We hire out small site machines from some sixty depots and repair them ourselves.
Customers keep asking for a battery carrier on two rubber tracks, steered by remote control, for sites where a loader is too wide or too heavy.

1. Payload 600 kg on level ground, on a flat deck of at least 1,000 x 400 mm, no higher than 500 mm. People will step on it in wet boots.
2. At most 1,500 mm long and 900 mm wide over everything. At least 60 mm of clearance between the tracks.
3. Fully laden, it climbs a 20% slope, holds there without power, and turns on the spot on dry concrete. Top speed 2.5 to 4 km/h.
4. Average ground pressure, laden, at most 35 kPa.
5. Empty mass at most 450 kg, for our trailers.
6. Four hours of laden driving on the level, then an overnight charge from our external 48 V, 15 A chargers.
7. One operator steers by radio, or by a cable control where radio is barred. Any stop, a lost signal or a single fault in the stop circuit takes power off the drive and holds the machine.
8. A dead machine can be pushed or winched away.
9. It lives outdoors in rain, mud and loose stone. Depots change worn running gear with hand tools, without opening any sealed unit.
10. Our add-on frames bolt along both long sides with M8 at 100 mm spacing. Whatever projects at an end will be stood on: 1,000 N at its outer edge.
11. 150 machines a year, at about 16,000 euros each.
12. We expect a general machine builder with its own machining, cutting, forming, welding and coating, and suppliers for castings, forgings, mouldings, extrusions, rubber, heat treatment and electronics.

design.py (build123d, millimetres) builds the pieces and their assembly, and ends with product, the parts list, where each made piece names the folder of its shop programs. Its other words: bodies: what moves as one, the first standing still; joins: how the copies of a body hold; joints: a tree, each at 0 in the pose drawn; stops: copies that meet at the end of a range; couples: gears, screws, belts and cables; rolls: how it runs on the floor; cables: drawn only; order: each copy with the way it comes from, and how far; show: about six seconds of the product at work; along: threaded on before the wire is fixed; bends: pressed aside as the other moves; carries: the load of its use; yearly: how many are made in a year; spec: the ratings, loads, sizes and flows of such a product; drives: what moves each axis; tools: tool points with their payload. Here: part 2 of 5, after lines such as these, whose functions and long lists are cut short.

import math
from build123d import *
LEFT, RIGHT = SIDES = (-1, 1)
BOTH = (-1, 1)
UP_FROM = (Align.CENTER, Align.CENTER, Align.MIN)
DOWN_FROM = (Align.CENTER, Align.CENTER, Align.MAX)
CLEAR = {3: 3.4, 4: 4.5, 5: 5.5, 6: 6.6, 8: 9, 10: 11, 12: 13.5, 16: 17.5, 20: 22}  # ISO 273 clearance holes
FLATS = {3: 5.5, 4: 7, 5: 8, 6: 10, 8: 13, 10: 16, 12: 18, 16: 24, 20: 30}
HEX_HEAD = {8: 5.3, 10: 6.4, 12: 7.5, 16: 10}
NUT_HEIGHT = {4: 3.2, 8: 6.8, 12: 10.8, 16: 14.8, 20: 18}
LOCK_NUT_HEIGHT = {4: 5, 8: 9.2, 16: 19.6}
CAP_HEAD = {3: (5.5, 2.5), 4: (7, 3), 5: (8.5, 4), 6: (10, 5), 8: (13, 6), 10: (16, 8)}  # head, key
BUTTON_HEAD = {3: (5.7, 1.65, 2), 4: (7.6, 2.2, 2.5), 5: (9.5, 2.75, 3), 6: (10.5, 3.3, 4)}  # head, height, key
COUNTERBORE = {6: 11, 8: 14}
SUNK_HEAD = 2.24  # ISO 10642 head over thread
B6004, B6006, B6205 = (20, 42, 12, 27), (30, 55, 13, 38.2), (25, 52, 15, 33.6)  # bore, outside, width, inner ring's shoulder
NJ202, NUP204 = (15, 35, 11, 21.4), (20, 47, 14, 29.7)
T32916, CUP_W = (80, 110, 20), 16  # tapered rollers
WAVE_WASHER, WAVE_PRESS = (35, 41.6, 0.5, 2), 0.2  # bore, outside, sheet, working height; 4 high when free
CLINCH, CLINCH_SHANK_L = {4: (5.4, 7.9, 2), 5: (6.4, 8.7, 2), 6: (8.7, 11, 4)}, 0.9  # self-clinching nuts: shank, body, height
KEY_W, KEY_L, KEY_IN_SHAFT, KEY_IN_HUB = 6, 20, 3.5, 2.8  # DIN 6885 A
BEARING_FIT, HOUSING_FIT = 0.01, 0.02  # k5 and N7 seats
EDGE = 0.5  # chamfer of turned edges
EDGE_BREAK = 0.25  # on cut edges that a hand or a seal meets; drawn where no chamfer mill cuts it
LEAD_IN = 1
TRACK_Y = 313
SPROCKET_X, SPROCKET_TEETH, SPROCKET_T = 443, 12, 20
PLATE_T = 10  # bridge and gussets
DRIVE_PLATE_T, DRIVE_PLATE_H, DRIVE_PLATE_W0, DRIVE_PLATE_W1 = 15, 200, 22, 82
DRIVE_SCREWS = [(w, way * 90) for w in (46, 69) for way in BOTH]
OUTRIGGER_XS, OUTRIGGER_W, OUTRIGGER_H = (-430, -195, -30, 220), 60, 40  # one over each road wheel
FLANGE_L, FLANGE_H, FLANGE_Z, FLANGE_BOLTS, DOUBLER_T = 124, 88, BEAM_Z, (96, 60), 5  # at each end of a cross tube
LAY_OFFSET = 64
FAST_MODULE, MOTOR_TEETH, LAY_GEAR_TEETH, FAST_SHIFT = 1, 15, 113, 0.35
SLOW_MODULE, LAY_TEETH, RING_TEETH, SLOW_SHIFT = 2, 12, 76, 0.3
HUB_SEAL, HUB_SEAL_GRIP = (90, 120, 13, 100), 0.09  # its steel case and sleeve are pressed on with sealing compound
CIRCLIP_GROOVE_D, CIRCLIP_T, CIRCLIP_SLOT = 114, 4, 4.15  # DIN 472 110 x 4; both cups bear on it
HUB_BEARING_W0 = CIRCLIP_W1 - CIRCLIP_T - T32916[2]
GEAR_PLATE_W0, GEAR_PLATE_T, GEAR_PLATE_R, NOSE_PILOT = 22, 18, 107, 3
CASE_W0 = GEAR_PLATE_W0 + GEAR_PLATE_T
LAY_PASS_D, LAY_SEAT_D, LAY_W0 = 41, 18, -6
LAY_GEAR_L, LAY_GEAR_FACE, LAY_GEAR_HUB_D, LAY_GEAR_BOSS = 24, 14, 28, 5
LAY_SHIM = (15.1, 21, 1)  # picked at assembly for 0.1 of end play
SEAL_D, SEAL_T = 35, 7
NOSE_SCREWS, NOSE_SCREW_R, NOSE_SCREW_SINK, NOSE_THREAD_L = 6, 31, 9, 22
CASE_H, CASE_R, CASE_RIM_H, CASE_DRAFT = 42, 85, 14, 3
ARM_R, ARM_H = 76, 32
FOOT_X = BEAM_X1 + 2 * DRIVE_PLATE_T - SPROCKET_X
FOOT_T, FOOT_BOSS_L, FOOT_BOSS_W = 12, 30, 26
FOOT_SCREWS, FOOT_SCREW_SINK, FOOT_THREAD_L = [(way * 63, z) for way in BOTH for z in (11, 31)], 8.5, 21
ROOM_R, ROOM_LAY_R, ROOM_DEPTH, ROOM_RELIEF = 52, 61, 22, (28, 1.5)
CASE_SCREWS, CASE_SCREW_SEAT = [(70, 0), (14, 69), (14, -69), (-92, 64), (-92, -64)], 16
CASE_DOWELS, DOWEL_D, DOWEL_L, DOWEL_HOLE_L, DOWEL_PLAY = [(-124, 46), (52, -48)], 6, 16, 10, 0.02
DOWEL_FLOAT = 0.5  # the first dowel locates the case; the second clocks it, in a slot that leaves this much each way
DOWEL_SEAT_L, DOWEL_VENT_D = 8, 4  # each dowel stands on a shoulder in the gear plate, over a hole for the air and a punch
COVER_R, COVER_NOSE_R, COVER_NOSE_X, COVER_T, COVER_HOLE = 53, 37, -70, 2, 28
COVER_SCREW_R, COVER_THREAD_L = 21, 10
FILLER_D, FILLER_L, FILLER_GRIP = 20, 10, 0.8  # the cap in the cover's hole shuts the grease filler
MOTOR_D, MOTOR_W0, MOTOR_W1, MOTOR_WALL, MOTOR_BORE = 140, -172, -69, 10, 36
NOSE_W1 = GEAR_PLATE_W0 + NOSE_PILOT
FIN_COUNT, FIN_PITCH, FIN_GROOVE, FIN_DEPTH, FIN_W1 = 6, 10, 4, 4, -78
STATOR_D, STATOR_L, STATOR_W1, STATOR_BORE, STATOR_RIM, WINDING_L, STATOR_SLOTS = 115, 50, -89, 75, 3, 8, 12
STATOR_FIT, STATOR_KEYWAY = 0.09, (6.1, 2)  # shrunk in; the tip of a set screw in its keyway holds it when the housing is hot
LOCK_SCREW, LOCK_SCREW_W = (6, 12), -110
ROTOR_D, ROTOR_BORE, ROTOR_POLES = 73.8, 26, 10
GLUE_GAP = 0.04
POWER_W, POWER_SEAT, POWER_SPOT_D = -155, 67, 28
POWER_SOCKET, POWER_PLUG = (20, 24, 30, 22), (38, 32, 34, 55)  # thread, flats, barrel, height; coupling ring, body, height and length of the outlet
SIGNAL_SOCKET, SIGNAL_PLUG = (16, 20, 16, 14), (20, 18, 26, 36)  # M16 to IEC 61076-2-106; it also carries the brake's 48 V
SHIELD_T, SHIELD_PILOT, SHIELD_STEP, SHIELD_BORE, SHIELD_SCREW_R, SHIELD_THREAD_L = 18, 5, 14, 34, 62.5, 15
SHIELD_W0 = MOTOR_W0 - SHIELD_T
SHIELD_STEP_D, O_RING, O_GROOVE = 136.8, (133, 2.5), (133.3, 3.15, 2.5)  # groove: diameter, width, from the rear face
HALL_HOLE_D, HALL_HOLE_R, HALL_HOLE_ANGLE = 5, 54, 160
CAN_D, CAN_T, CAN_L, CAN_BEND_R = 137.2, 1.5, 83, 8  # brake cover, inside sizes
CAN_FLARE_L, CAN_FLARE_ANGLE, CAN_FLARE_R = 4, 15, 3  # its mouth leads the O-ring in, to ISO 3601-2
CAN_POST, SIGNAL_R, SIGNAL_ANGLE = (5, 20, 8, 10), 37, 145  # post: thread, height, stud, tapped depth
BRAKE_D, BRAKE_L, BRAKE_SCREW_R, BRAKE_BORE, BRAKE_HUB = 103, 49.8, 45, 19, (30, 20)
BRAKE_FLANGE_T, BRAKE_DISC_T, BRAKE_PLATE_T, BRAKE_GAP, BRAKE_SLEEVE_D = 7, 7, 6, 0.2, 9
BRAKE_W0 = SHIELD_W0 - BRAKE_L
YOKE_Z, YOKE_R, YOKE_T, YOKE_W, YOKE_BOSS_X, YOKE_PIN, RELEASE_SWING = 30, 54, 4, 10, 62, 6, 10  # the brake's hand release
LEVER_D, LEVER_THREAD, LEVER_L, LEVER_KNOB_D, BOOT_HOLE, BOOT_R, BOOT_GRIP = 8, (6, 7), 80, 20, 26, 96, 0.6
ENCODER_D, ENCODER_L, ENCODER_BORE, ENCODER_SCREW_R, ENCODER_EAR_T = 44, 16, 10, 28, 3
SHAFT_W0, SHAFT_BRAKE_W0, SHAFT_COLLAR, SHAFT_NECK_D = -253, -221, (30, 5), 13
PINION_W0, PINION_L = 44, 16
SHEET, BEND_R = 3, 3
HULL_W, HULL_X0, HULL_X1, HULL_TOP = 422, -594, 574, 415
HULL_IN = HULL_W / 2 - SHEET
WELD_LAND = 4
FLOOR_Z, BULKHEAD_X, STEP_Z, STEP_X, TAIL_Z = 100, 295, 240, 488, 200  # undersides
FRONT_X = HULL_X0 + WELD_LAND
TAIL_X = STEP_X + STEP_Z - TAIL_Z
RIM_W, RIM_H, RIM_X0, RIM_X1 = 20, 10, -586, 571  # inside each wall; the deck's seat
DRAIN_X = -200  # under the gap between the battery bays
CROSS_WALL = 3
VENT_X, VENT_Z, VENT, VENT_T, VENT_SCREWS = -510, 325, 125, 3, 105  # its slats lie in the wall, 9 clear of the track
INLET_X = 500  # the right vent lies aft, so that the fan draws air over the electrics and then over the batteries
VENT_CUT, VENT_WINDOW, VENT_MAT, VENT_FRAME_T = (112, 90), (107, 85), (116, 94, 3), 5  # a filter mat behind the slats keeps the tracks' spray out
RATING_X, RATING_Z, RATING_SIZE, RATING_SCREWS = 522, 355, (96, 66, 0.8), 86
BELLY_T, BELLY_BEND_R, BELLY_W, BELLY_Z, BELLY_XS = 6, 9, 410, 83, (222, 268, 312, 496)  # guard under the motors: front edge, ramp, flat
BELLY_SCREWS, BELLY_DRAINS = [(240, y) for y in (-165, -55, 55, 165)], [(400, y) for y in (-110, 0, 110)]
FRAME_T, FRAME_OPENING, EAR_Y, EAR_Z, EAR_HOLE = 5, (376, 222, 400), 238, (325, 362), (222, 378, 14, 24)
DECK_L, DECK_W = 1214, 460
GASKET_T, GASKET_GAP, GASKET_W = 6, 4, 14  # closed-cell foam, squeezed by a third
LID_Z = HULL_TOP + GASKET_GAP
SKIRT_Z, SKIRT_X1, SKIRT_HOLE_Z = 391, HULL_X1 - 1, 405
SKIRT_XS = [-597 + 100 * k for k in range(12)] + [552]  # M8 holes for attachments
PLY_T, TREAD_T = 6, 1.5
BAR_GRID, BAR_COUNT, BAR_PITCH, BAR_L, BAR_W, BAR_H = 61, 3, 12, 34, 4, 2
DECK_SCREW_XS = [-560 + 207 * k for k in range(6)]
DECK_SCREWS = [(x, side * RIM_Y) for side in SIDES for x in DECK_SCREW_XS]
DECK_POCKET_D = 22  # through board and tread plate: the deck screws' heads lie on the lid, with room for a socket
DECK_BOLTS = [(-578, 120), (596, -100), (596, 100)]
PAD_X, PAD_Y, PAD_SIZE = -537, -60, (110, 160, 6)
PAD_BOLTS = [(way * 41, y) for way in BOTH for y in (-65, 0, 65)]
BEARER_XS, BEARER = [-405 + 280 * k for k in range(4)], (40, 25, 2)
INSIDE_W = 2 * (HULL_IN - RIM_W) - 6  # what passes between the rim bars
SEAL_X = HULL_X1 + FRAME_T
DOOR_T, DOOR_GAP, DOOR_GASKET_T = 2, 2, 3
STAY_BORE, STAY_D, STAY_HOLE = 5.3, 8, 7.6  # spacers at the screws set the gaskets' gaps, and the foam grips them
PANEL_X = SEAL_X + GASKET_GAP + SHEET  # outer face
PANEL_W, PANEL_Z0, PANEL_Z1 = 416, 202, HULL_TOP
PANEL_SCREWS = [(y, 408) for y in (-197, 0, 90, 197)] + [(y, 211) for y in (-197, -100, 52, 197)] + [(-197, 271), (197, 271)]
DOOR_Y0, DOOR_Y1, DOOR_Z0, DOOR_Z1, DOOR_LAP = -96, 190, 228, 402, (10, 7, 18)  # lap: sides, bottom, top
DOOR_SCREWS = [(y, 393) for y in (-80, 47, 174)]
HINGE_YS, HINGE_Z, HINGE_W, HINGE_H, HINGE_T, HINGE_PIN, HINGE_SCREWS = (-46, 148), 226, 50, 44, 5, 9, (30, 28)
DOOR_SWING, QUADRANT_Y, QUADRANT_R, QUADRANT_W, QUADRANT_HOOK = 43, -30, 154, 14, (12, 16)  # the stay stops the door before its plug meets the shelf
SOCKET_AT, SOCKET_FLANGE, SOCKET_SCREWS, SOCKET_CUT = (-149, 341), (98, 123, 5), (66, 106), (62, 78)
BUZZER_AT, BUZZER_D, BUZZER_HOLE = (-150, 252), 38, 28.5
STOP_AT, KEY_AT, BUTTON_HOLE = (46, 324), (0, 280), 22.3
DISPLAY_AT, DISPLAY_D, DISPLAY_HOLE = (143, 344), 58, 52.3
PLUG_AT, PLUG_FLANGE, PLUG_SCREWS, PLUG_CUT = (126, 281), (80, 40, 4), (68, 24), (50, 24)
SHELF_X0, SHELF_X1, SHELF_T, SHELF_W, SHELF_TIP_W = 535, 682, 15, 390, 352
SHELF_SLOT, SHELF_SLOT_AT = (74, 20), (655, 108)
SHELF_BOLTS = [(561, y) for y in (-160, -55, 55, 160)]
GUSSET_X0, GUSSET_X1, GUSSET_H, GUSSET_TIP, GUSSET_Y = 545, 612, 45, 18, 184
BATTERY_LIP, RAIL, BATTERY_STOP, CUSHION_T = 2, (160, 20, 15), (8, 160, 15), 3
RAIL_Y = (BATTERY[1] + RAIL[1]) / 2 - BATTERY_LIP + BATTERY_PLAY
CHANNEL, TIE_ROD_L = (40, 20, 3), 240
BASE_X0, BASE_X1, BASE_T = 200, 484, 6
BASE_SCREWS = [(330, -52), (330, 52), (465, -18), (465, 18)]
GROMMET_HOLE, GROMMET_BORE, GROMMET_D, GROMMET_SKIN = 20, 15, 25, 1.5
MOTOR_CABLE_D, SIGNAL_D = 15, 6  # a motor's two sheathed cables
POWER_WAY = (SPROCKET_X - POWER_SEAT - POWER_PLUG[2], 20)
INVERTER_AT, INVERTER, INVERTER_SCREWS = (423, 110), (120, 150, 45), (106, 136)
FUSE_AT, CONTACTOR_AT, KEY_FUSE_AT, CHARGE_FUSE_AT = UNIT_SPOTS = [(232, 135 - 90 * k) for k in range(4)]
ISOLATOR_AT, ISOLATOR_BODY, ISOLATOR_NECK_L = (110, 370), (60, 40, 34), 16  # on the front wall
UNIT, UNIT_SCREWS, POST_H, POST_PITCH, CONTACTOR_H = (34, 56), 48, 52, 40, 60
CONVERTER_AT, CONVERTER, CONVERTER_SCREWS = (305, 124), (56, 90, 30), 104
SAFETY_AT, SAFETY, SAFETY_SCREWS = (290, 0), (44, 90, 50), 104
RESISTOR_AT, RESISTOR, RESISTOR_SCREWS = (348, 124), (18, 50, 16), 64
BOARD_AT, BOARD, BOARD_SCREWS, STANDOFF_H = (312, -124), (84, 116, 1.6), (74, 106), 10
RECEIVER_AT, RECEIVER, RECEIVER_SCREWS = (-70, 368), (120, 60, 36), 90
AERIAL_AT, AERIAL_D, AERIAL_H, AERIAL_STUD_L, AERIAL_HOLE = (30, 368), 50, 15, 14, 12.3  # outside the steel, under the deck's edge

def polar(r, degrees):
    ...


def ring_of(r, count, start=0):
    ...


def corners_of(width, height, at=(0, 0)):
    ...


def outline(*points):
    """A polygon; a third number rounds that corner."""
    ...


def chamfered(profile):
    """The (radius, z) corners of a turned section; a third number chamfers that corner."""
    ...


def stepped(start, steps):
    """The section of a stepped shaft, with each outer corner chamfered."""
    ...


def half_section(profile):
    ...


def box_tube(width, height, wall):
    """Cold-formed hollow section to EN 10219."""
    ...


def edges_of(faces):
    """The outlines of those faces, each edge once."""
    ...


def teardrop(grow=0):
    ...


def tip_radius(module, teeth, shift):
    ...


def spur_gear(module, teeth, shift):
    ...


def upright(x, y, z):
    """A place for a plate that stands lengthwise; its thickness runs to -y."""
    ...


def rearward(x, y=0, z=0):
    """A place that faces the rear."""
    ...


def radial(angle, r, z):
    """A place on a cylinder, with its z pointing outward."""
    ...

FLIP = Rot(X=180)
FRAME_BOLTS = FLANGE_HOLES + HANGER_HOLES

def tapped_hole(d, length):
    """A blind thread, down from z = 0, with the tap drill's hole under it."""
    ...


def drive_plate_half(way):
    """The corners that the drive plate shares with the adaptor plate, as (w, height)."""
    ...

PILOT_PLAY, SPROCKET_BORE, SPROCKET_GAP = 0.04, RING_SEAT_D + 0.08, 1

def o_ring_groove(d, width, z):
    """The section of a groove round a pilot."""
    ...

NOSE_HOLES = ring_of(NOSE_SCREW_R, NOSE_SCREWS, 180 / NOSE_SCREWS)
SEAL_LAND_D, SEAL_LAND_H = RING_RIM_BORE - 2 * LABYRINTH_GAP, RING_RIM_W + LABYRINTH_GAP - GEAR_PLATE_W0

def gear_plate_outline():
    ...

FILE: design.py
def make_gear_plate():
    with BuildPart() as plate:
        extrude(Pos(Z=SEAL_LAND_H) * gear_plate_outline(), GEAR_PLATE_T - SEAL_LAND_H)
        Cylinder(SEAL_LAND_D / 2, SEAL_LAND_H, align=UP_FROM)
        Cylinder(T32916[0] / 2 + PILOT_PLAY / 2, NOSE_PILOT, align=UP_FROM, mode=Mode.SUBTRACT)
        Hole(SEAL_D / 2)
        with Locations((0, 0, GEAR_PLATE_T)):
            with Locations((-LAY_OFFSET, 0)):
                CounterBoreHole(LAY_PASS_D / 2, (NUP204[1] - HOUSING_FIT) / 2, NUP204[2])
            with Locations(*NOSE_HOLES):
                CounterBoreHole(CLEAR[8] / 2, COUNTERBORE[8] / 2, NOSE_SCREW_SINK)
            with Locations(*CASE_SCREWS):
                Hole(8 / 2)
            with Locations(*CASE_DOWELS):
                CounterBoreHole(DOWEL_VENT_D / 2, DOWEL_D / 2, DOWEL_SEAT_L)
    return plate.part


LAY_GEAR_W1 = CASE_W0 + LAY_GEAR_L
LAY_BEARING_W0 = LAY_GEAR_W1 + LAY_SHIM[2]
LAY_SEAT_DEPTH = LAY_BEARING_W0 + NJ202[2] - CASE_W0
COVER_SCREWS = ring_of(COVER_SCREW_R, 4)
DOWEL_LINE = (Vector(CASE_DOWELS[1]) - Vector(CASE_DOWELS[0])).normalized()
DOWEL_SLOT_ENDS = [Vector(CASE_DOWELS[1]) + DOWEL_LINE * way * DOWEL_FLOAT for way in BOTH]


def gear_room(low=0):
    """The cored hollow for the gears, from that height up."""
    with BuildPart(mode=Mode.PRIVATE) as room:
        with BuildSketch(Plane.XY.offset(low)) as shape:
            Circle(ROOM_R)
            with Locations((-LAY_OFFSET, 0)):
                Circle(ROOM_LAY_R)
            fillet([v for v in shape.vertices() if abs(v.Y) > 1], 10)
        extrude(amount=ROOM_DEPTH - low)
        fillet(room.edges().group_by(Axis.Z)[-1], 3)
    return room.part


def gear_case_blank(stock=0):
    """The casting's outside, with that much stock on the joint face, the cover's face and the foot."""
    lean = math.tan(math.radians(CASE_DRAFT))
    low, top, foot = -stock, CASE_H + stock, FOOT_X - stock

    def arm(z, inset):
        r, x = ARM_R - inset - z * lean, foot + 4 + inset
        with BuildSketch() as shape:
            with BuildLine():
                Polyline((-LAY_OFFSET, r), (x, r), (x, -r), (-LAY_OFFSET, -r))
                ThreePointArc((-LAY_OFFSET, -r), (r - LAY_OFFSET, 0), (-LAY_OFFSET, r))
            make_face()
        return Pos(Z=z) * shape.sketch

    def pad(z):
        back, out = z * lean, ARM_R + 1 - z * lean
        x0, x1, x2, inner = foot + back * bool(stock) / 3, FOOT_X + FOOT_T - back, FOOT_X + FOOT_BOSS_L - back, ARM_R - FOOT_BOSS_W + back
        return Pos(Z=z) * outline((x0, -out), (x2, -out, 5), (x2, -inner, 5), (x1, -inner, 4), (x1, inner, 4), (x2, inner, 5), (x2, out, 5), (x0, out))

    crown = COVER_R + 2
    with BuildPart() as case:
        revolve(Plane.XZ * outline((0, low), (CASE_R - low * lean, low), (CASE_R - CASE_RIM_H * lean, CASE_RIM_H, 14), (crown + 1, CASE_H - 2), (0, CASE_H - 2)), Axis.Z)
        loft([arm(low, 0), arm(ARM_H - 4, 0), arm(ARM_H - 1, 1.2), arm(ARM_H, 4)], ruled=True)
        loft([Pos(Z=z) * teardrop(1.5 + (CASE_H - z) * 0.2) for z in (ARM_H - 2, top)], ruled=True)
        loft([pad(low), pad(CASE_H)], ruled=True)
    return case.part


def make_gear_case():
    blank = gear_case_blank()
    with BuildPart() as case:
        add(blank)
        add(gear_room(), mode=Mode.SUBTRACT)
        with Locations((-LAY_OFFSET, 0)):
            Cylinder(NJ202[1] / 2, LAY_SEAT_DEPTH, align=UP_FROM, mode=Mode.SUBTRACT)
            Cylinder(ROOM_RELIEF[0] / 2, LAY_SEAT_DEPTH + ROOM_RELIEF[1], align=UP_FROM, mode=Mode.SUBTRACT)
        Hole(FILLER_D / 2)
        with Locations(*[(x, y, CASE_H) for x, y in CASE_SCREWS]):
            CounterBoreHole(CLEAR[8] / 2, COUNTERBORE[8] / 2, CASE_H - CASE_SCREW_SEAT)
        with Locations(CASE_DOWELS[0]):
            Cylinder((DOWEL_D + DOWEL_PLAY) / 2, DOWEL_HOLE_L, align=UP_FROM, mode=Mode.SUBTRACT)
        with BuildSketch():
            SlotCenterPoint(CASE_DOWELS[1], DOWEL_SLOT_ENDS[1], DOWEL_D + DOWEL_PLAY)
        extrude(amount=DOWEL_HOLE_L, mode=Mode.SUBTRACT)
        with Locations(*[(x, y, CASE_H) for x, y in COVER_SCREWS]):
            add(tapped_hole(4, COVER_THREAD_L), mode=Mode.SUBTRACT)
        with Locations(*[Location((FOOT_X, y, z), (0, -90, 0)) for y, z in FOOT_SCREWS]):
            add(tapped_hole(8, FOOT_THREAD_L), mode=Mode.SUBTRACT)
    return case.part


def make_case_cover():
    with BuildPart() as cover:
        extrude(teardrop(), COVER_T)
        Hole(COVER_HOLE / 2)
        with Locations(*COVER_SCREWS):
            Hole(CLEAR[4] / 2)
    return cover.part


ADAPTOR_MID = (DRIVE_PLATE_W0 + DRIVE_PLATE_W1) / 2
ADAPTOR_HOLES = [(y, w - ADAPTOR_MID) for w, y in DRIVE_SCREWS]
ADAPTOR_FOOT_HOLES = [(y, CASE_W0 + z - ADAPTOR_MID) for y, z in FOOT_SCREWS]


def adaptor_outline():
    return outline(*[(y, w - ADAPTOR_MID, r) for way in BOTH for w, y, r in drive_plate_half(way)])


def make_adaptor_plate():
    with BuildPart() as plate:
        extrude(adaptor_outline(), -DRIVE_PLATE_T)
        with Locations(*ADAPTOR_HOLES):
            Hole(CLEAR[10] / 2)
        with Locations(*ADAPTOR_FOOT_HOLES):
            CounterBoreHole(CLEAR[8] / 2, COUNTERBORE[8] / 2, FOOT_SCREW_SINK)
    return plate.part


LAY_TIP_R = tip_radius(SLOW_MODULE, LAY_TEETH, SLOW_SHIFT)
LAY_PINION_W1, LAY_W1 = CASE_W0 - NUP204[2], LAY_BEARING_W0 + NJ202[2]
LAY_KEY_W = CASE_W0 + LAY_GEAR_L / 2
LAY_STEPS = [(2 * LAY_TIP_R, LAY_PINION_W1), (NUP204[0] + BEARING_FIT, CASE_W0 - 0.2), (LAY_SEAT_D - 0.02, LAY_GEAR_W1 - 0.2), (NJ202[0] + BEARING_FIT, LAY_W1)]
LAY_PROFILE = stepped(LAY_W0, LAY_STEPS)


def keyway(d, w):
    """The pocket for a key, on the +x side of a shaft."""
    with BuildPart(mode=Mode.PRIVATE) as pocket:
        with BuildSketch(Plane.YZ.offset(d / 2 - KEY_IN_SHAFT)):
            with Locations((0, w)):
                SlotOverall(KEY_L, KEY_W, rotation=90)
        extrude(amount=KEY_W)
    return pocket.part


def tooth_gaps(module, teeth, shift):
    with BuildSketch() as gaps:
        Circle(tip_radius(module, teeth, shift) + 1)
        add(spur_gear(module, teeth, shift), mode=Mode.SUBTRACT)
    return gaps.sketch


def make_lay_shaft():
    with BuildPart() as shaft:
        revolve(half_section(LAY_PROFILE), Axis.Z)
        extrude(Pos(Z=LAY_W0) * tooth_gaps(SLOW_MODULE, LAY_TEETH, SLOW_SHIFT), LAY_PINION_W1 - LAY_W0, mode=Mode.SUBTRACT)
        add(keyway(LAY_SEAT_D, LAY_KEY_W), mode=Mode.SUBTRACT)
    return shaft.part


LAY_GEAR_TIP_R = tip_radius(FAST_MODULE, LAY_GEAR_TEETH, -FAST_SHIFT)
LAY_GEAR_PROFILE = [(LAY_GEAR_HUB_D / 2, 0), (LAY_GEAR_HUB_D / 2, LAY_GEAR_BOSS), (LAY_GEAR_TIP_R, LAY_GEAR_BOSS), (LAY_GEAR_TIP_R, LAY_GEAR_BOSS + LAY_GEAR_FACE),
                    (LAY_GEAR_HUB_D / 2, LAY_GEAR_BOSS + LAY_GEAR_FACE), (LAY_GEAR_HUB_D / 2, LAY_GEAR_L), (LAY_SEAT_D / 2, LAY_GEAR_L, EDGE), (LAY_SEAT_D / 2, 0, EDGE)]


def make_lay_gear():
    with BuildPart() as gear:
        extrude(Pos(Z=LAY_GEAR_BOSS) * spur_gear(FAST_MODULE, LAY_GEAR_TEETH, -FAST_SHIFT), LAY_GEAR_FACE)
        Cylinder(LAY_GEAR_HUB_D / 2, LAY_GEAR_L, align=UP_FROM)
        Hole(LAY_SEAT_D / 2)
        chamfer([e for e in gear.edges().filter_by(GeomType.CIRCLE) if math.isclose(e.radius, LAY_SEAT_D / 2)], EDGE)
        Box(LAY_SEAT_D / 2 + KEY_IN_HUB, KEY_W, LAY_GEAR_L, align=(Align.MIN, Align.CENTER, Align.MIN), mode=Mode.SUBTRACT)
    return gear.part


# ================================================================ motor
CAVITY_W1, FRONT_BEARING_W0 = MOTOR_W1 - MOTOR_WALL, NOSE_W1 - B6004[2]
REAR_BEARING_W1 = MOTOR_W0 + SHIELD_PILOT
STATOR_SEAT_D = STATOR_D - STATOR_FIT
FIN_WS = [w for w in (FIN_W1 - FIN_GROOVE - k * FIN_PITCH for k in range(FIN_COUNT)) if w + FIN_GROOVE / 2 != LOCK_SCREW_W]
SHIELD_SCREWS = ring_of(SHIELD_SCREW_R, 4, 45)
HOUSING_PROFILE = [(MOTOR_D / 2, MOTOR_W0, EDGE), (MOTOR_D / 2, MOTOR_W1, 2), (HUB_SEAL[0] / 2, MOTOR_W1), (HUB_SEAL[0] / 2, HUB_BEARING_W0, LEAD_IN), (T32916[0] / 2, HUB_BEARING_W0),
                   (T32916[0] / 2, NOSE_W1, LEAD_IN), (B6004[1] / 2, NOSE_W1, EDGE), (B6004[1] / 2, FRONT_BEARING_W0), (MOTOR_BORE / 2, FRONT_BEARING_W0), (MOTOR_BORE / 2, CAVITY_W1),
                   (STATOR_D / 2 - STATOR_RIM + 1, CAVITY_W1), (STATOR_D / 2 - STATOR_RIM + 1, STATOR_W1), (STATOR_SEAT_D / 2, STATOR_W1), (STATOR_SEAT_D / 2, MOTOR_W0, LEAD_IN)]


def make_motor_housing():
    with BuildPart() as housing:
        revolve(half_section(HOUSING_PROFILE), Axis.Z)
        with BuildSketch(Plane.XZ):  # cooling grooves
            with Locations(*[(MOTOR_D / 2, w) for w in FIN_WS]):
                Rectangle(FIN_DEPTH, FIN_GROOVE, align=(Align.MAX, Align.MIN))
        revolve(axis=Axis.Z, mode=Mode.SUBTRACT)
        with Locations(*[(x, y, NOSE_W1) for x, y in NOSE_HOLES]):
            add(tapped_hole(8, NOSE_THREAD_L), mode=Mode.SUBTRACT)
        with Locations(*[Pos(x, y, MOTOR_W0) * FLIP for x, y in SHIELD_SCREWS]):
            add(tapped_hole(5, SHIELD_THREAD_L), mode=Mode.SUBTRACT)
        with Locations(radial(180, MOTOR_D / 2, POWER_W)):  # M20 x 1.5 for the power socket
            CounterBoreHole(POWER_SOCKET[0] / 2, POWER_SPOT_D / 2, MOTOR_D / 2 - POWER_SEAT, MOTOR_D / 4)
        with Locations(radial(0, MOTOR_D / 2, LOCK_SCREW_W)):
            Hole(LOCK_SCREW[0] / 2, MOTOR_D / 4)
    return housing.part


BRAKE_SCREWS, HALL_HOLE = ring_of(BRAKE_SCREW_R, 3, 90), polar(HALL_HOLE_R, HALL_HOLE_ANGLE)
SHIELD_PILOT_D = STATOR_SEAT_D - 0.06
SHIELD_FLOOR = SHIELD_T + SHIELD_PILOT - B6004[2] - WAVE_WASHER[3]  # the rear bearing floats on its wave washer
SHIELD_PROFILE = [(SHIELD_STEP_D / 2, 0, LEAD_IN), (SHIELD_STEP_D / 2, SHIELD_STEP), (MOTOR_D / 2, SHIELD_STEP), (MOTOR_D / 2, SHIELD_T, EDGE), (SHIELD_PILOT_D / 2, SHIELD_T),
                  (SHIELD_PILOT_D / 2, SHIELD_T + SHIELD_PILOT, EDGE), (B6004[1] / 2, SHIELD_T + SHIELD_PILOT, EDGE), (B6004[1] / 2, SHIELD_FLOOR),
                  (SHIELD_BORE / 2, SHIELD_FLOOR), (SHIELD_BORE / 2, 0, EDGE)]


def make_end_shield():
    with BuildPart() as shield:
        revolve(half_section(SHIELD_PROFILE), Axis.Z)
        revolve(o_ring_groove(*O_GROOVE), Axis.Z, mode=Mode.SUBTRACT)
        with Locations(*SHIELD_SCREWS):
            Hole(CLEAR[5] / 2)
        with Locations(*[(x, -y) for x, y in BRAKE_SCREWS]):
            Hole(5 / 2)
        with Locations(HALL_HOLE):
            Hole(HALL_HOLE_D / 2)
    return shield.part


SIGNAL_HOLE, SIGNAL_AT, CAN_SCREWS = SIGNAL_SOCKET[0] + 0.5, polar(SIGNAL_R, SIGNAL_ANGLE), ring_of(BRAKE_SCREW_R, 3, 90)
CAN_W0 = BRAKE_W0 - CAN_POST[1] - CAN_T
BOOT_Z = YOKE_Z + round(CAN_D / 4 * math.tan(math.radians(RELEASE_SWING)))  # from the end shield: the middle of the lever's travel
CAN_BOOT_Z = SHIELD_W0 - BOOT_Z - CAN_W0
CAN_MOUTH_R = CAN_D / 2 + CAN_FLARE_L * math.tan(math.radians(CAN_FLARE_ANGLE))


def make_brake_cover():
    bore, mouth, root = CAN_D / 2, CAN_T + CAN_L, CAN_T + CAN_L - CAN_FLARE_L
    rim_r, rim_z = polar(CAN_T, -CAN_FLARE_ANGLE)
    outer_root = root - CAN_T * math.tan(math.radians(CAN_FLARE_ANGLE / 2))
    section = outline((0, 0), (bore + CAN_T, 0, CAN_BEND_R + CAN_T), (bore + CAN_T, outer_root, CAN_FLARE_R), (CAN_MOUTH_R + rim_r, mouth + rim_z, EDGE_BREAK),
                      (CAN_MOUTH_R, mouth, EDGE_BREAK), (bore, root, CAN_FLARE_R + CAN_T), (bore, CAN_T, CAN_BEND_R), (0, CAN_T))
    with BuildPart() as cover:
        revolve(Plane.XZ * section, Axis.Z)
        with Locations(SIGNAL_AT):
            Hole(SIGNAL_HOLE / 2)
        with Locations(*CAN_SCREWS):
            Hole(CLEAR[5] / 2)
        with Locations(radial(0, CAN_D / 2, CAN_BOOT_Z)):
            Cylinder(BOOT_HOLE / 2, 10, mode=Mode.SUBTRACT)
    return cover.part


PINION_TIP_R, PINION_W1 = tip_radius(FAST_MODULE, MOTOR_TEETH, FAST_SHIFT), PINION_W0 + PINION_L
SEAL_W0 = NOSE_W1 + 1
BRAKE_KEY_W = SHIELD_W0 - BRAKE_FLANGE_T - BRAKE_HUB[1] / 2
ROTOR_SEAT_D = ROTOR_BORE - GLUE_GAP
SHAFT_STEPS = [  # diameter, and the w where it ends
    (ENCODER_BORE - GLUE_GAP, SHAFT_BRAKE_W0), (BRAKE_BORE - 0.02, REAR_BEARING_W1 - B6004[2] - 2), (B6004[0] + BEARING_FIT, REAR_BEARING_W1), (ROTOR_SEAT_D, STATOR_W1),
    (SHAFT_COLLAR[0], STATOR_W1 + SHAFT_COLLAR[1]), (ROTOR_BORE, FRONT_BEARING_W0), (B6004[0] + BEARING_FIT, SEAL_W0 + SEAL_T), (SHAFT_NECK_D, PINION_W0), (2 * PINION_TIP_R, PINION_W1)]
SHAFT_PROFILE = [corner[:2] if corner[1] == PINION_W0 else corner for corner in stepped(SHAFT_W0, SHAFT_STEPS)]


def make_rotor_shaft():
    with BuildPart() as shaft:
        revolve(half_section(SHAFT_PROFILE), Axis.Z)
        extrude(Pos(Z=PINION_W0) * tooth_gaps(FAST_MODULE, MOTOR_TEETH, FAST_SHIFT), PINION_L, mode=Mode.SUBTRACT)
        add(keyway(BRAKE_BORE, BRAKE_KEY_W), mode=Mode.SUBTRACT)
    return shaft.part


# ================================================================ hull
VENT_HOLES, INLET_HOLES = (corners_of(VENT_SCREWS, VENT_SCREWS, (x, VENT_Z)) for x in (VENT_X, INLET_X))
RATING_HOLES = [(RATING_X + way * RATING_SCREWS / 2, RATING_Z) for way in BOTH]


def hull_side_outline(vent_x, vent_holes):
    land = WELD_LAND - 1
    with BuildSketch() as shape:
        add(outline((HULL_X0, HULL_TOP), (HULL_X0, FLOOR_Z - WELD_LAND, 10), (BULKHEAD_X + WELD_LAND, FLOOR_Z - WELD_LAND, 10), (BULKHEAD_X + WELD_LAND, STEP_Z - land, 3),
                    (STEP_X - 1, STEP_Z - land, 10), (TAIL_X - land - 1, TAIL_Z, 10), (HULL_X1, TAIL_Z), (HULL_X1, HULL_TOP)))
        with Locations((vent_x, VENT_Z)):
            RectangleRounded(*VENT_CUT, 2, mode=Mode.SUBTRACT)
        with Locations(*vent_holes):
            Circle(CLEAR[4] / 2, mode=Mode.SUBTRACT)
        with Locations(*FRAME_BOLTS):
            Circle(CLEAR[12] / 2, mode=Mode.SUBTRACT)
    return shape.sketch


def make_hull_side():
    with BuildPart() as side:
        extrude(hull_side_outline(VENT_X, VENT_HOLES), SHEET)
        chamfer(edges_of(side.faces().filter_by(Plane.XY)), EDGE_BREAK)
        with Locations(*RATING_HOLES):
            Hole(3 / 2)
    return side.part


def make_right_hull_side():
    with BuildPart() as side:
        extrude(hull_side_outline(INLET_X, INLET_HOLES), SHEET)
        chamfer(edges_of(side.faces().filter_by(Plane.XY)), EDGE_BREAK)
    return side.part


FLOOR_LINE = [(FRONT_X, HULL_TOP), (FRONT_X, FLOOR_Z), (BULKHEAD_X, FLOOR_Z), (BULKHEAD_X, STEP_Z), (STEP_X, STEP_Z), (TAIL_X, TAIL_Z), (HULL_X1, TAIL_Z)]  # the outer face
RECEIVER_HOLES = [(RECEIVER_AT[0] + way * RECEIVER_SCREWS / 2, RECEIVER_AT[1]) for way in BOTH]
FRONT_HOLES = [(*at, CLEAR[5]) for at in RECEIVER_HOLES] + [(*ISOLATOR_AT, BUTTON_HOLE), (*AERIAL_AT, AERIAL_HOLE)]
POWER_WAYS = [(POWER_WAY[0], side * POWER_WAY[1]) for side in SIDES]
SIGNAL_WAYS = [(SPROCKET_X + SIGNAL_AT[0], side * (TRACK_Y + CAN_W0 - SIGNAL_PLUG[2])) for side in SIDES]
POWER_GLAND, GLAND_THREAD_L = (25, 29, MOTOR_CABLE_D + 0.4, 26), 8  # thread, flats, bore, height
M12_NUT, M16_NUT, M25_NUT = (12, 15, 3), (16, 19, 3), (25, 30, 4)  # thread, flats, height
STEP_HOLES = [(*at, POWER_GLAND[0] + 0.3) for at in POWER_WAYS] + [(*at, GROMMET_HOLE) for at in SIGNAL_WAYS] + [(*at, CLEAR[6]) for at in BASE_SCREWS]
BAY_HOLES, TAIL_HOLES = [(DRAIN_X, 0, GROMMET_HOLE)], [(*at, CLEAR[10]) for at in SHELF_BOLTS]


def folded(line, thickness, radius):
    """The section of a folded sheet whose metal lies to the left of the line."""
    ways = [(Vector(b) - Vector(a)).normalized() for a, b in zip(line, line[1:])]
    near, far = [], []
    for point, before, after in zip(line, ways[:1] + ways, ways + ways[-1:]):
        mitre = Vector(-before.Y - after.Y, before.X + after.X) * (thickness / (1 + before.dot(after)))
        turn = before.cross(after).Z
        radii = [(radius + thickness,), (radius,)][::1 if turn > 0 else -1] if abs(turn) > 1e-6 else [(), ()]
        near.append((*point, *radii[0]))
        far.append((point[0] + mitre.X, point[1] + mitre.Y, *radii[1]))
    return outline(*near, *far[::-1])


def make_hull_floor():
    with BuildPart() as floor:
        extrude(Plane.XZ * folded(FLOOR_LINE, SHEET, BEND_R), HULL_IN, both=True)
        for z, holes in ((FLOOR_Z, BAY_HOLES), (STEP_Z, STEP_HOLES), (TAIL_Z, TAIL_HOLES)):
            for x, y, d in holes:
                with Locations((x, y, z + SHEET)):
                    Hole(d / 2, SHEET)
        with Locations(*[(x, y, FLOOR_Z + SHEET) for x, y in BELLY_SCREWS]):
            Hole(CLINCH[6][0] / 2, SHEET)
        for y, z, d in FRONT_HOLES:
            with Locations(rearward(FRONT_X + SHEET, y, z)):
                Hole(d / 2, SHEET)
    return floor.part


def frame_opening():
    width, low, high = FRAME_OPENING
    return Pos(0, (low + high) / 2) * outline(*[(x, y, 8) for x, y in ((-width / 2, (low - high) / 2), (width / 2, (low - high) / 2), (width / 2, (high - low) / 2), (-width / 2, (high - low) / 2))])


def rear_frame_outline():
    half = [(HULL_W / 2, TAIL_Z, 3), (HULL_W / 2, EAR_Z[0], 20), (EAR_Y, EAR_Z[1], 20), (EAR_Y, HULL_TOP, 3)]
    with BuildSketch() as shape:
        add(outline(*half, *[(-y, z, r) for y, z, r in half[::-1]]))
        add(frame_opening(), mode=Mode.SUBTRACT)
        with Locations(*[(way * EAR_HOLE[0], EAR_HOLE[1]) for way in BOTH]):  # lashing eyes
            SlotOverall(EAR_HOLE[3], EAR_HOLE[2], rotation=90, mode=Mode.SUBTRACT)
    return shape.sketch


def make_rear_frame():
    with BuildPart() as frame:
        extrude(rear_frame_outline(), FRAME_T)
        with Locations(*PANEL_SCREWS):
            Hole(5 / 2)
    return frame.part


def make_rim_bar():
    """Stands above the wall's edge by the gasket's gap, so that the deck is screwed down on steel."""
    with BuildPart() as bar:
        Box(RIM_X1 - RIM_X0, RIM_W, RIM_H, align=(Align.MIN, Align.CENTER, Align.MIN))
        with Locations(*[(x - RIM_X0, 0) for x in DECK_SCREW_XS]):
            Hole(8 / 2)
    return bar.part


CROSS_L = 2 * (HULL_IN - DOUBLER_T)


def make_cross_tube():
    with BuildPart() as tube:
        extrude(box_tube(OUTRIGGER_W, OUTRIGGER_H, CROSS_WALL), CROSS_L)
    return tube.part


def make_tube_flange():
    """Ends a cross tube, and backs the wall under the frame bolts."""
    with BuildPart() as flange:
        with BuildSketch():
            RectangleRounded(FLANGE_L, FLANGE_H, 8)
            with GridLocations(*FLANGE_BOLTS, 2, 2):
                Circle(CLEAR[12] / 2, mode=Mode.SUBTRACT)
        extrude(amount=DOUBLER_T)
    return flange.part


def make_battery_rail():
    with BuildPart() as rail:
        Box(*RAIL, align=UP_FROM)
        Hole(8 / 2)
    return rail.part


def make_battery_stop():
    with BuildPart() as stop:
        Box(*BATTERY_STOP, align=UP_FROM)
    return stop.part


def make_battery_cushion():
    """Lines each rail and stop, and takes up the tolerance of the cases."""
    with BuildPart() as cushion:
        Box(RAIL[0], RAIL[2], CUSHION_T, align=UP_FROM)
    return cushion.part


def make_battery_clamp():
    width, height, wall = CHANNEL
    with BuildPart() as clamp:
        with BuildSketch(Plane.YZ):
            Rectangle(width, height, align=(Align.CENTER, Align.MIN))
            with Locations((0, wall)):
                Rectangle(width - 2 * wall, height, align=(Align.CENTER, Align.MIN), mode=Mode.SUBTRACT)
        extrude(amount=INSIDE_W / 2, both=True)
        with GridLocations(2 * RAIL_Y, 0, 2, 1):
            Hole(CLEAR[8] / 2)
    return clamp.part


def make_rating_plate():
    with BuildPart() as plate:
        with BuildSketch():
            RectangleRounded(*RATING_SIZE[:2], 2)
            with GridLocations(RATING_SCREWS, 0, 2, 1):
                Circle(CLEAR[3] / 2, mode=Mode.SUBTRACT)
        extrude(amount=RATING_SIZE[2])
    return plate.part

def shelf_outline():
    root, tip = SHELF_W / 2, SHELF_TIP_W / 2
    with BuildSketch() as shape:
        add(outline((SHELF_X0, -root, 5), (PANEL_X, -root), (SHELF_X1, -tip, 8), (SHELF_X1, tip, 8), (PANEL_X, root), (SHELF_X0, root, 5)))
        with Locations(*[(SHELF_SLOT_AT[0], way * SHELF_SLOT_AT[1]) for way in BOTH]):
            SlotOverall(*SHELF_SLOT, rotation=90, mode=Mode.SUBTRACT)
    return shape.sketch


def make_shelf():
    with BuildPart() as shelf:
        extrude(shelf_outline(), SHELF_T)
        with Locations(*SHELF_BOLTS):
            Hole(10 / 2)
    return shelf.part


GUSSET_SCREW_X, GUSSET_THREAD_L = 572, 14


def gusset_outline():
    return outline((GUSSET_X0, 0), (GUSSET_X0, -GUSSET_H, 5), (PANEL_X, -GUSSET_H, 5), (GUSSET_X1, -GUSSET_TIP, 5), (GUSSET_X1, 0))


def make_shelf_gusset():
    with BuildPart() as gusset:
        extrude(gusset_outline(), PLATE_T)
        with Locations(Location((GUSSET_SCREW_X, -GUSSET_H, PLATE_T / 2), (90, 0, 0))):
            add(tapped_hole(6, GUSSET_THREAD_L), mode=Mode.SUBTRACT)
    return gusset.part


BELLY_FRONT_Z, BELLY_REAR_Z = FLOOR_Z - BELLY_T, TAIL_Z - SHELF_T - GUSSET_H - BELLY_T
BELLY_LINE = [*zip(BELLY_XS, (BELLY_FRONT_Z, BELLY_FRONT_Z, BELLY_Z, BELLY_Z)), (BELLY_XS[-1] + BELLY_REAR_Z - BELLY_Z, BELLY_REAR_Z), (PANEL_X, BELLY_REAR_Z)]  # the underside
BELLY_REAR_SCREWS, BELLY_DRAIN_D = [(GUSSET_SCREW_X, side * GUSSET_Y) for side in SIDES], 20


def make_belly_guard():
    """Stones slide over it either way: it bears on the floor in front and on the shelf's gussets behind."""
    with BuildPart() as guard:
        extrude(Plane.XZ * folded(BELLY_LINE, BELLY_T, BELLY_BEND_R), BELLY_W / 2, both=True)
        chamfer(edges_of([*guard.faces().filter_by(Axis.X), *guard.faces().filter_by(Axis.Y)]), EDGE_BREAK)
        with Locations(*[Pos(x, y, BELLY_FRONT_Z) * FLIP for x, y in BELLY_SCREWS]):
            CounterSinkHole(CLEAR[6] / 2, SUNK_HEAD * 6 / 2, counter_sink_angle=90)
        with Locations(*BELLY_REAR_SCREWS):
            Hole(CLEAR[6] / 2)
        with Locations(*BELLY_DRAINS):
            Hole(BELLY_DRAIN_D / 2)
        chamfer(guard.edges(Select.LAST).filter_by(GeomType.CIRCLE), EDGE_BREAK)
    return guard.part


# ================================================================ deck
LID_HALF = DECK_W / 2
LID_FLAT_HALF = LID_HALF - SHEET - BEND_R
LID_RELIEF = [(SKIRT_X1, LID_FLAT_HALF - SHEET), (SKIRT_X1 + 4, LID_FLAT_HALF - SHEET), (SKIRT_X1 + 4, LID_FLAT_HALF)]
PAD_HOLES = [(PAD_X + x, PAD_Y + y) for x, y in PAD_BOLTS]
DECK_HOLES = DECK_SCREWS + DECK_BOLTS + PAD_HOLES


def deck_cutouts():
    with BuildSketch() as cutouts:
        with Locations(*DECK_HOLES):
            Circle(CLEAR[8] / 2)
    return cutouts.sketch


def make_deck_lid():
    drop = SKIRT_Z - LID_Z
    with BuildPart() as lid:
        extrude(Plane.YZ.offset(-DECK_L / 2) * folded([(LID_HALF, drop), (LID_HALF, SHEET), (-LID_HALF, SHEET), (-LID_HALF, drop)], SHEET, BEND_R), SKIRT_X1 + DECK_L / 2)
        with Locations((SKIRT_X1, 0)):
            Box(DECK_L / 2 - SKIRT_X1, 2 * LID_FLAT_HALF, SHEET, align=(Align.MIN, Align.CENTER, Align.MIN))
        extrude(deck_cutouts(), SHEET, mode=Mode.SUBTRACT)
        for side in SIDES:
            extrude(outline((SKIRT_X1, side * LID_FLAT_HALF), *[(x, side * y) for x, y in LID_RELIEF]), SHEET, mode=Mode.SUBTRACT)
        ends, skirts, tail = lid.faces().filter_by(Axis.X), lid.faces().group_by(Axis.Z)[0], lid.faces().filter_by(Axis.Y).filter_by_position(Axis.X, SKIRT_X1, DECK_L)
        chamfer(edges_of([*ends, *skirts, *tail]), EDGE_BREAK)
        with Locations(*[upright(x, 0, SKIRT_HOLE_Z - LID_Z) for x in SKIRT_XS]):
            Hole(CLEAR[8] / 2)
        chamfer(lid.edges(Select.LAST).filter_by(GeomType.CIRCLE), EDGE_BREAK)
    return lid.part


def make_deck_bearer():
    with BuildPart() as tube:
        extrude(box_tube(*BEARER), INSIDE_W)
    return tube.part


def make_deck_gasket():
    with BuildPart() as gasket:
        with BuildSketch():
            with Locations(((HULL_X0 + SEAL_X) / 2, 0)):
                RectangleRounded(SEAL_X - HULL_X0, 2 * (HULL_IN + GASKET_W), 3)
                Rectangle(SEAL_X - HULL_X0 - GASKET_W, 2 * HULL_IN, mode=Mode.SUBTRACT)
        extrude(amount=GASKET_T)
    return gasket.part


def deck_outline():
    with BuildSketch() as shape:
        Rectangle(DECK_L, DECK_W)
        add(deck_cutouts(), mode=Mode.SUBTRACT)
        with Locations(*DECK_SCREWS):
            Circle(DECK_POCKET_D / 2, mode=Mode.SUBTRACT)
    return shape.sketch


def make_deck_board():
    """Film-faced plywood under the tread plate; it hands the load to the lid and its bearers."""
    with BuildPart() as board:
        extrude(deck_outline(), PLY_T)
    return board.part


def tread_bars():
    """x, y and angle of each raised bar: groups that lie at 45 degrees, by turns one way and the other, clear of bolts and pad."""
    bars, half = [], BAR_GRID / 2
    reach_x, reach_y = int(DECK_L / 2 / half) - 1, int(DECK_W / 2 / half) - 1
    for i in range(-reach_x, reach_x + 1):
        for j in range(-reach_y + i % 2, reach_y + 1, 2):
            angle = 135 if i % 2 else 45
            for k in range(BAR_COUNT):
                dx, dy = polar((k - (BAR_COUNT - 1) / 2) * BAR_PITCH, angle + 90)
                x, y = i * half + dx, j * half + dy
                spots = [(x + u, y + v) for u, v in (polar(n * BAR_L / 4, angle) for n in range(-2, 3))]
                on_pad = any(abs(u - PAD_X) < PAD_SIZE[0] / 2 + 8 and abs(v - PAD_Y) < PAD_SIZE[1] / 2 + 8 for u, v in spots)
                if not on_pad and all(math.dist(spot, bolt) > 17 for spot in spots for bolt in DECK_SCREWS + DECK_BOLTS):
                    bars.append((x, y, angle))
    return bars


def make_tread_plate():
    with BuildPart() as bar:
        with BuildSketch():
            SlotOverall(BAR_L + 2 * BAR_H, BAR_W + 2 * BAR_H)
        extrude(amount=BAR_H, taper=45)
    foot, *hood = bar.faces().sort_by(Axis.Z)
    with BuildPart() as blank:
        extrude(deck_outline(), TREAD_T)
        chamfer(edges_of(blank.faces().group_by(Axis.Z)[-1]), EDGE_BREAK)  # the lower edge lies flush on the board
    lower, *faces, upper = blank.faces().sort_by(Axis.Z)
    spots = tread_bars()
    for flat, z in ((lower, 0), (upper, TREAD_T)):
        places = [Pos(x, y, z) * Rot(Z=angle) for x, y, angle in spots]
        faces += [Face(flat.outer_wire(), [*flat.inner_wires(), *[place * foot.outer_wire() for place in places]]), *[place * face for place in places for face in hood]]
    with BuildPart() as plate:
        add(Solid(Shell(faces)), clean=False)
    return plate.part


def make_mounting_pad():
    with BuildPart() as pad:
        with BuildSketch():
            RectangleRounded(*PAD_SIZE[:2], 6)
            with Locations(*PAD_BOLTS):
                Circle(CLEAR[8] / 2, mode=Mode.SUBTRACT)
        extrude(amount=PAD_SIZE[2])
    return pad.part


# ================================================================ rear panel
SOCKET_HOLES, PLUG_HOLES = corners_of(*SOCKET_SCREWS, SOCKET_AT), corners_of(*PLUG_SCREWS, PLUG_AT)
LOWER_HINGE_HOLES, UPPER_HINGE_HOLES = ([(y + way * HINGE_SCREWS[0] / 2, HINGE_Z + up * HINGE_SCREWS[1] / 2) for y in HINGE_YS for way in BOTH] for up in BOTH)


PANEL_NUTS, DOOR_NUTS = {4: LOWER_HINGE_HOLES + SOCKET_HOLES, 5: DOOR_SCREWS}, UPPER_HINGE_HOLES + PLUG_HOLES


def plate_between(y0, y1, z0, z1, radius, spots=(), d=0):
    """A rounded plate with a hole at each spot."""
    with BuildSketch() as shape:
        with Locations(((y0 + y1) / 2, (z0 + z1) / 2)):
            RectangleRounded(y1 - y0, z1 - z0, radius)
        for spot in spots:
            with Locations(spot):
                Circle(d / 2, mode=Mode.SUBTRACT)
    return shape.sketch


PANEL_EDGES, DOOR_EDGES = (-PANEL_W / 2, PANEL_W / 2, PANEL_Z0, PANEL_Z1, 4), (DOOR_Y0, DOOR_Y1, DOOR_Z0, DOOR_Z1, 3)
DOORWAY = (DOOR_Y0 + DOOR_LAP[0], DOOR_Y1 - DOOR_LAP[0], DOOR_Z0 + DOOR_LAP[1], DOOR_Z1 - DOOR_LAP[2], 5)


def make_panel_gasket():
    with BuildPart() as gasket:
        with BuildSketch():
            add(plate_between(*PANEL_EDGES, PANEL_SCREWS + LOWER_HINGE_HOLES, STAY_HOLE))
            add(frame_opening(), mode=Mode.SUBTRACT)
        extrude(amount=GASKET_T)
    return gasket.part


def make_door_gasket():
    with BuildPart() as gasket:
        with BuildSketch():
            add(plate_between(*DOOR_EDGES, DOOR_SCREWS, STAY_HOLE))
            add(plate_between(*DOORWAY), mode=Mode.SUBTRACT)
        extrude(amount=DOOR_GASKET_T)
    return gasket.part


def rear_panel_outline():
    with BuildSketch() as shape:
        add(plate_between(*PANEL_EDGES, PANEL_SCREWS, CLEAR[5]))
        add(plate_between(*DOORWAY), mode=Mode.SUBTRACT)
        with Locations(SOCKET_AT):
            RectangleRounded(*SOCKET_CUT, 3, mode=Mode.SUBTRACT)
        with Locations(BUZZER_AT):
            Circle(BUZZER_HOLE / 2, mode=Mode.SUBTRACT)
    return shape.sketch


def make_rear_panel():
    with BuildPart() as panel:
        extrude(rear_panel_outline(), SHEET)
        for d, spots in PANEL_NUTS.items():
            with Locations(*spots):
                Hole(CLINCH[d][0] / 2)
    return panel.part


def door_outline():
    with BuildSketch() as shape:
        add(plate_between(*DOOR_EDGES, DOOR_SCREWS, CLEAR[5]))
        with Locations(STOP_AT, KEY_AT):  # IEC 60947-5-1 holes
            Circle(BUTTON_HOLE / 2, mode=Mode.SUBTRACT)
        with Locations((KEY_AT[0], KEY_AT[1] + BUTTON_HOLE / 2)):
            Rectangle(3.2, 3.6, mode=Mode.SUBTRACT)
        with Locations(DISPLAY_AT):
            Circle(DISPLAY_HOLE / 2, mode=Mode.SUBTRACT)
        with Locations(PLUG_AT):
            RectangleRounded(*PLUG_CUT, 2, mode=Mode.SUBTRACT)
    return shape.sketch


def make_door():
    with BuildPart() as door:
        extrude(door_outline(), DOOR_T)
        with Locations(*DOOR_NUTS):
            Hole(CLINCH[4][0] / 2)
    return door.part


def make_door_stay():
    """A quadrant about the hinge pin, whose hook meets the panel above the doorway."""
    door, panel, (hook_w, hook_h) = DOOR_GAP - HINGE_PIN, -SHEET - HINGE_PIN, QUADRANT_HOOK
    with BuildPart() as stay:
        with BuildSketch():
            Circle(QUADRANT_R)
            Circle(QUADRANT_R - QUADRANT_W, mode=Mode.SUBTRACT)
            with Locations((door, 0)):
                Rectangle(2 * QUADRANT_R, 2 * QUADRANT_R, align=(Align.MAX, Align.MIN), mode=Mode.INTERSECT)
            with Locations(Rot(Z=DOOR_SWING) * Pos(panel - hook_w, 0)):
                Rectangle(2 * QUADRANT_R, 2 * QUADRANT_R, align=(Align.MIN, Align.MIN), mode=Mode.INTERSECT)
                with Locations((0, QUADRANT_R - QUADRANT_W)):
                    Rectangle(hook_w, QUADRANT_W + hook_h, align=(Align.MIN, Align.MIN))
        extrude(amount=DOOR_T)
    return stay.part


# ================================================================ electrical plate and board
INVERTER_SPOTS = [(INVERTER_AT[0], side * INVERTER_AT[1]) for side in SIDES]
UNIT_HOLES = ([spot for at in INVERTER_SPOTS for spot in corners_of(*INVERTER_SCREWS, at)]
              + [(x + way * UNIT_SCREWS / 2, y) for x, y in UNIT_SPOTS for way in BOTH]
              + [(x, y + way * pitch / 2) for (x, y), pitch in ((CONVERTER_AT, CONVERTER_SCREWS), (SAFETY_AT, SAFETY_SCREWS), (RESISTOR_AT, RESISTOR_SCREWS)) for way in BOTH])
BOARD_HOLES = corners_of(*BOARD_SCREWS, BOARD_AT)
BASE_THREADS = {3: BOARD_HOLES, 5: UNIT_HOLES, 6: BASE_SCREWS}


def electrical_plate_outline():
    with BuildSketch() as shape:
        with Locations(((BASE_X0 + BASE_X1) / 2, 0)):
            RectangleRounded(BASE_X1 - BASE_X0, INSIDE_W, 5)
        for (x, y), width in ((POWER_WAYS[1], POWER_GLAND[1] + 9), (SIGNAL_WAYS[1], GROMMET_D + 3)):
            with Locations((x, 0)):
                SlotCenterToCenter(2 * y, width, rotation=90, mode=Mode.SUBTRACT)
    return shape.sketch


def make_electrical_plate():
    with BuildPart() as plate:
        extrude(electrical_plate_outline(), BASE_T)
        for d, spots in BASE_THREADS.items():
            with Locations(*spots):
                Hole(d / 2)
    return plate.part


def make_interface_board():
    with BuildPart() as board:
        with BuildSketch():
            Rectangle(*BOARD[:2])
            with GridLocations(*BOARD_SCREWS, 2, 2):
                Circle(3.2 / 2, mode=Mode.SUBTRACT)
        extrude(amount=BOARD[2])
    return board.part


# ================================================================ bought: fasteners, bearings, seals
def hexagon(flats):
    with BuildSketch() as shape:
        RegularPolygon(flats / 2, 6, major_radius=False)
    return shape.sketch


def hex_body(d, height):
    """A hexagon with its corners turned off."""
    flat = FLATS[d] / 2
    cut = flat / 8
    with BuildPart(mode=Mode.PRIVATE) as body:
        extrude(hexagon(FLATS[d]), height)
        revolve(half_section([(0, 0), (flat, 0), (1.16 * flat, cut), (1.16 * flat, height - cut), (flat, height), (0, height)]), Axis.Z, mode=Mode.INTERSECT)
    return body.part


def shank(d, length):
    return [(0, -length), (d / 2, -length, min(0.6, 0.12 * d)), (d / 2, 0)]


def make_hex_bolt(d, length):
    with BuildPart() as bolt:
        revolve(half_section([*shank(d, length), (0, 0)]), Axis.Z)
        add(hex_body(d, HEX_HEAD[d]))
    return bolt.part


def make_cap_screw(d, length):
    head, key = CAP_HEAD[d]
    with BuildPart() as screw:
        revolve(half_section([*shank(d, length), (head / 2, 0), (head / 2, d, d / 10), (0, d)]), Axis.Z)
        extrude(Pos(Z=0.45 * d) * hexagon(key), d, mode=Mode.SUBTRACT)
    return screw.part


def make_button_screw(d, length):
    head, height, key = BUTTON_HEAD[d]
    with BuildPart() as screw:
        with BuildSketch(Plane.XZ):
            with BuildLine():
                Polyline((0.2 * head, height), (0, height), *chamfered([*shank(d, length), (head / 2, 0)]), (head / 2, 0.15 * height))
                RadiusArc((0.2 * head, height), (head / 2, 0.15 * height), 0.6 * head)
            make_face()
        revolve(axis=Axis.Z)
        extrude(Pos(Z=0.4 * height) * hexagon(key), height, mode=Mode.SUBTRACT)
    return screw.part


def make_sunk_screw(d, length):
    head = SUNK_HEAD * d / 2
    with BuildPart() as screw:
        revolve(half_section([*shank(d, length)[:2], (d / 2, d / 2 - head), (head, 0), (0, 0)]), Axis.Z)
        extrude(hexagon(0.6 * d), -0.44 * d, mode=Mode.SUBTRACT)
    return screw.part


def make_set_screw(d, length):
    with BuildPart() as screw:
        revolve(half_section([*shank(d, length), (0, 0)]), Axis.Z)
        extrude(hexagon(d / 2), -0.6 * d, mode=Mode.SUBTRACT)
    return screw.part


def make_nut(d, height=None):
    with BuildPart() as nut:
        add(hex_body(d, height or NUT_HEIGHT[d]))
        Hole(d / 2)
    return nut.part


def make_lock_nut(d):
    with BuildPart() as nut:
        add(hex_body(d, NUT_HEIGHT[d]))
        with Locations((0, 0, NUT_HEIGHT[d])):
            Cone(0.47 * FLATS[d], 0.4 * FLATS[d], LOCK_NUT_HEIGHT[d] - NUT_HEIGHT[d], align=UP_FROM)
        Hole(d / 2)
    return nut.part


def make_clinch_nut(d):
    shank_d, body_d, height = CLINCH[d]
    with BuildPart() as nut:
        Cylinder(body_d / 2, height, align=UP_FROM)
        Cylinder(shank_d / 2, CLINCH_SHANK_L, align=DOWN_FROM)
        Hole(d / 2)
    return nut.part


def make_wave_washer():
    bore, outside, sheet, high = WAVE_WASHER
    wave = (high - sheet) / 2 + WAVE_PRESS
    rims = [Edge.make_spline([(*polar(d / 2, a), wave + wave * math.cos(math.radians(3 * a))) for a in range(0, 360, 10)], periodic=True) for d in (bore, outside)]
    with BuildPart() as washer:
        extrude(Face.make_surface_from_curves(*rims), amount=sheet, dir=(0, 0, 1))
    return washer.part


def make_ring(bore, outside, thickness):
    with BuildPart() as ring:
        Cylinder(outside / 2, thickness, align=UP_FROM)
        Hole(bore / 2)
    return ring.part


def make_rod(d, length):
    with BuildPart() as rod:
        revolve(half_section([*shank(d, length), (0, 0)]), Axis.Z)
    return rod.part


def make_dowel():
    with BuildPart() as dowel:
        Cylinder(DOWEL_D / 2, DOWEL_L, align=UP_FROM)
        chamfer(dowel.edges().filter_by(GeomType.CIRCLE), DOWEL_D / 10)
    return dowel.part


def make_inner_ring(bearing, corner=0):
    bore, _, width, shoulder = bearing
    with BuildPart() as ring:
        add(make_ring(bore, shoulder, width))
        if corner:
            chamfer(ring.edges().filter_by(GeomType.CIRCLE).group_by(SortBy.RADIUS)[0], corner)
    return ring.part


def make_outer_ring(bearing):
    """With its balls or rollers, and its seals."""
    inner, outer, width = bearing[3] / 2 + 0.1, bearing[1] / 2, bearing[2]
    lip = (inner + 2 * outer) / 3
    with BuildPart() as ring:
        revolve(half_section([(inner, 0.3), (lip, 0.3), (lip, 0), (outer, 0, 0.3), (outer, width, 0.3), (lip, width), (lip, width - 0.3), (inner, width - 0.3)]), Axis.Z)
    return ring.part


CUP_RACE = (49, 53)  # radius at its back and at its front


def make_bearing_cup():
    with BuildPart() as cup:
        revolve(half_section([(CUP_RACE[0], 0), (T32916[1] / 2, 0, 1), (T32916[1] / 2, CUP_W, 0.3), (CUP_RACE[1], CUP_W)]), Axis.Z)
    return cup.part


def make_bearing_cone():
    """With its rollers and cage."""
    bore, width, (small, large) = T32916[0] / 2, T32916[2], CUP_RACE
    with BuildPart() as cone:
        revolve(half_section([(bore, 0, 0.3), (bore + 4, 0), (bore + 4, 1), (small + (large - small) / CUP_W - 0.1, 1), (large - 0.1, CUP_W),
                              (bore + 7, CUP_W + 2), (bore + 7, width), (bore, width, 1)]), Axis.Z)
    return cone.part


def make_key():
    with BuildPart() as key:
        with BuildSketch():
            SlotOverall(KEY_L, KEY_W)
        extrude(amount=KEY_W)
        chamfer(key.faces().sort_by(Axis.Z)[0].edges() + key.faces().sort_by(Axis.Z)[-1].edges(), 0.3)
    return key.part


def make_circlip():
    outer = CIRCLIP_GROOVE_D / 2
    with BuildPart() as clip:
        with BuildSketch():
            Circle(outer)
            with Locations((0, -1.8)):
                Circle(outer - 7.2, mode=Mode.SUBTRACT)
            with Locations(*[(way * 10, 5.5 - outer + 1) for way in BOTH]):
                Circle(4)
                Circle(1.75, mode=Mode.SUBTRACT)
            Rectangle(13, 2 * outer, align=(Align.CENTER, Align.MAX), mode=Mode.SUBTRACT)
        extrude(amount=CIRCLIP_T)
    return clip.part


def make_shaft_seal():
    r, out = B6004[0] / 2, SEAL_D / 2
    with BuildPart() as seal:
        revolve(half_section([(out, 0, 0.5), (out, SEAL_T, 0.5), (out - 2, SEAL_T), (out - 2, 2), (r + 2.2, 2), (r + 2.4, 6.5), (r + 1.5, 6.5), (r, 5), (r + 1.4, 2), (r, 0.6), (r + 1.5, 0)]), Axis.Z)
    return seal.part
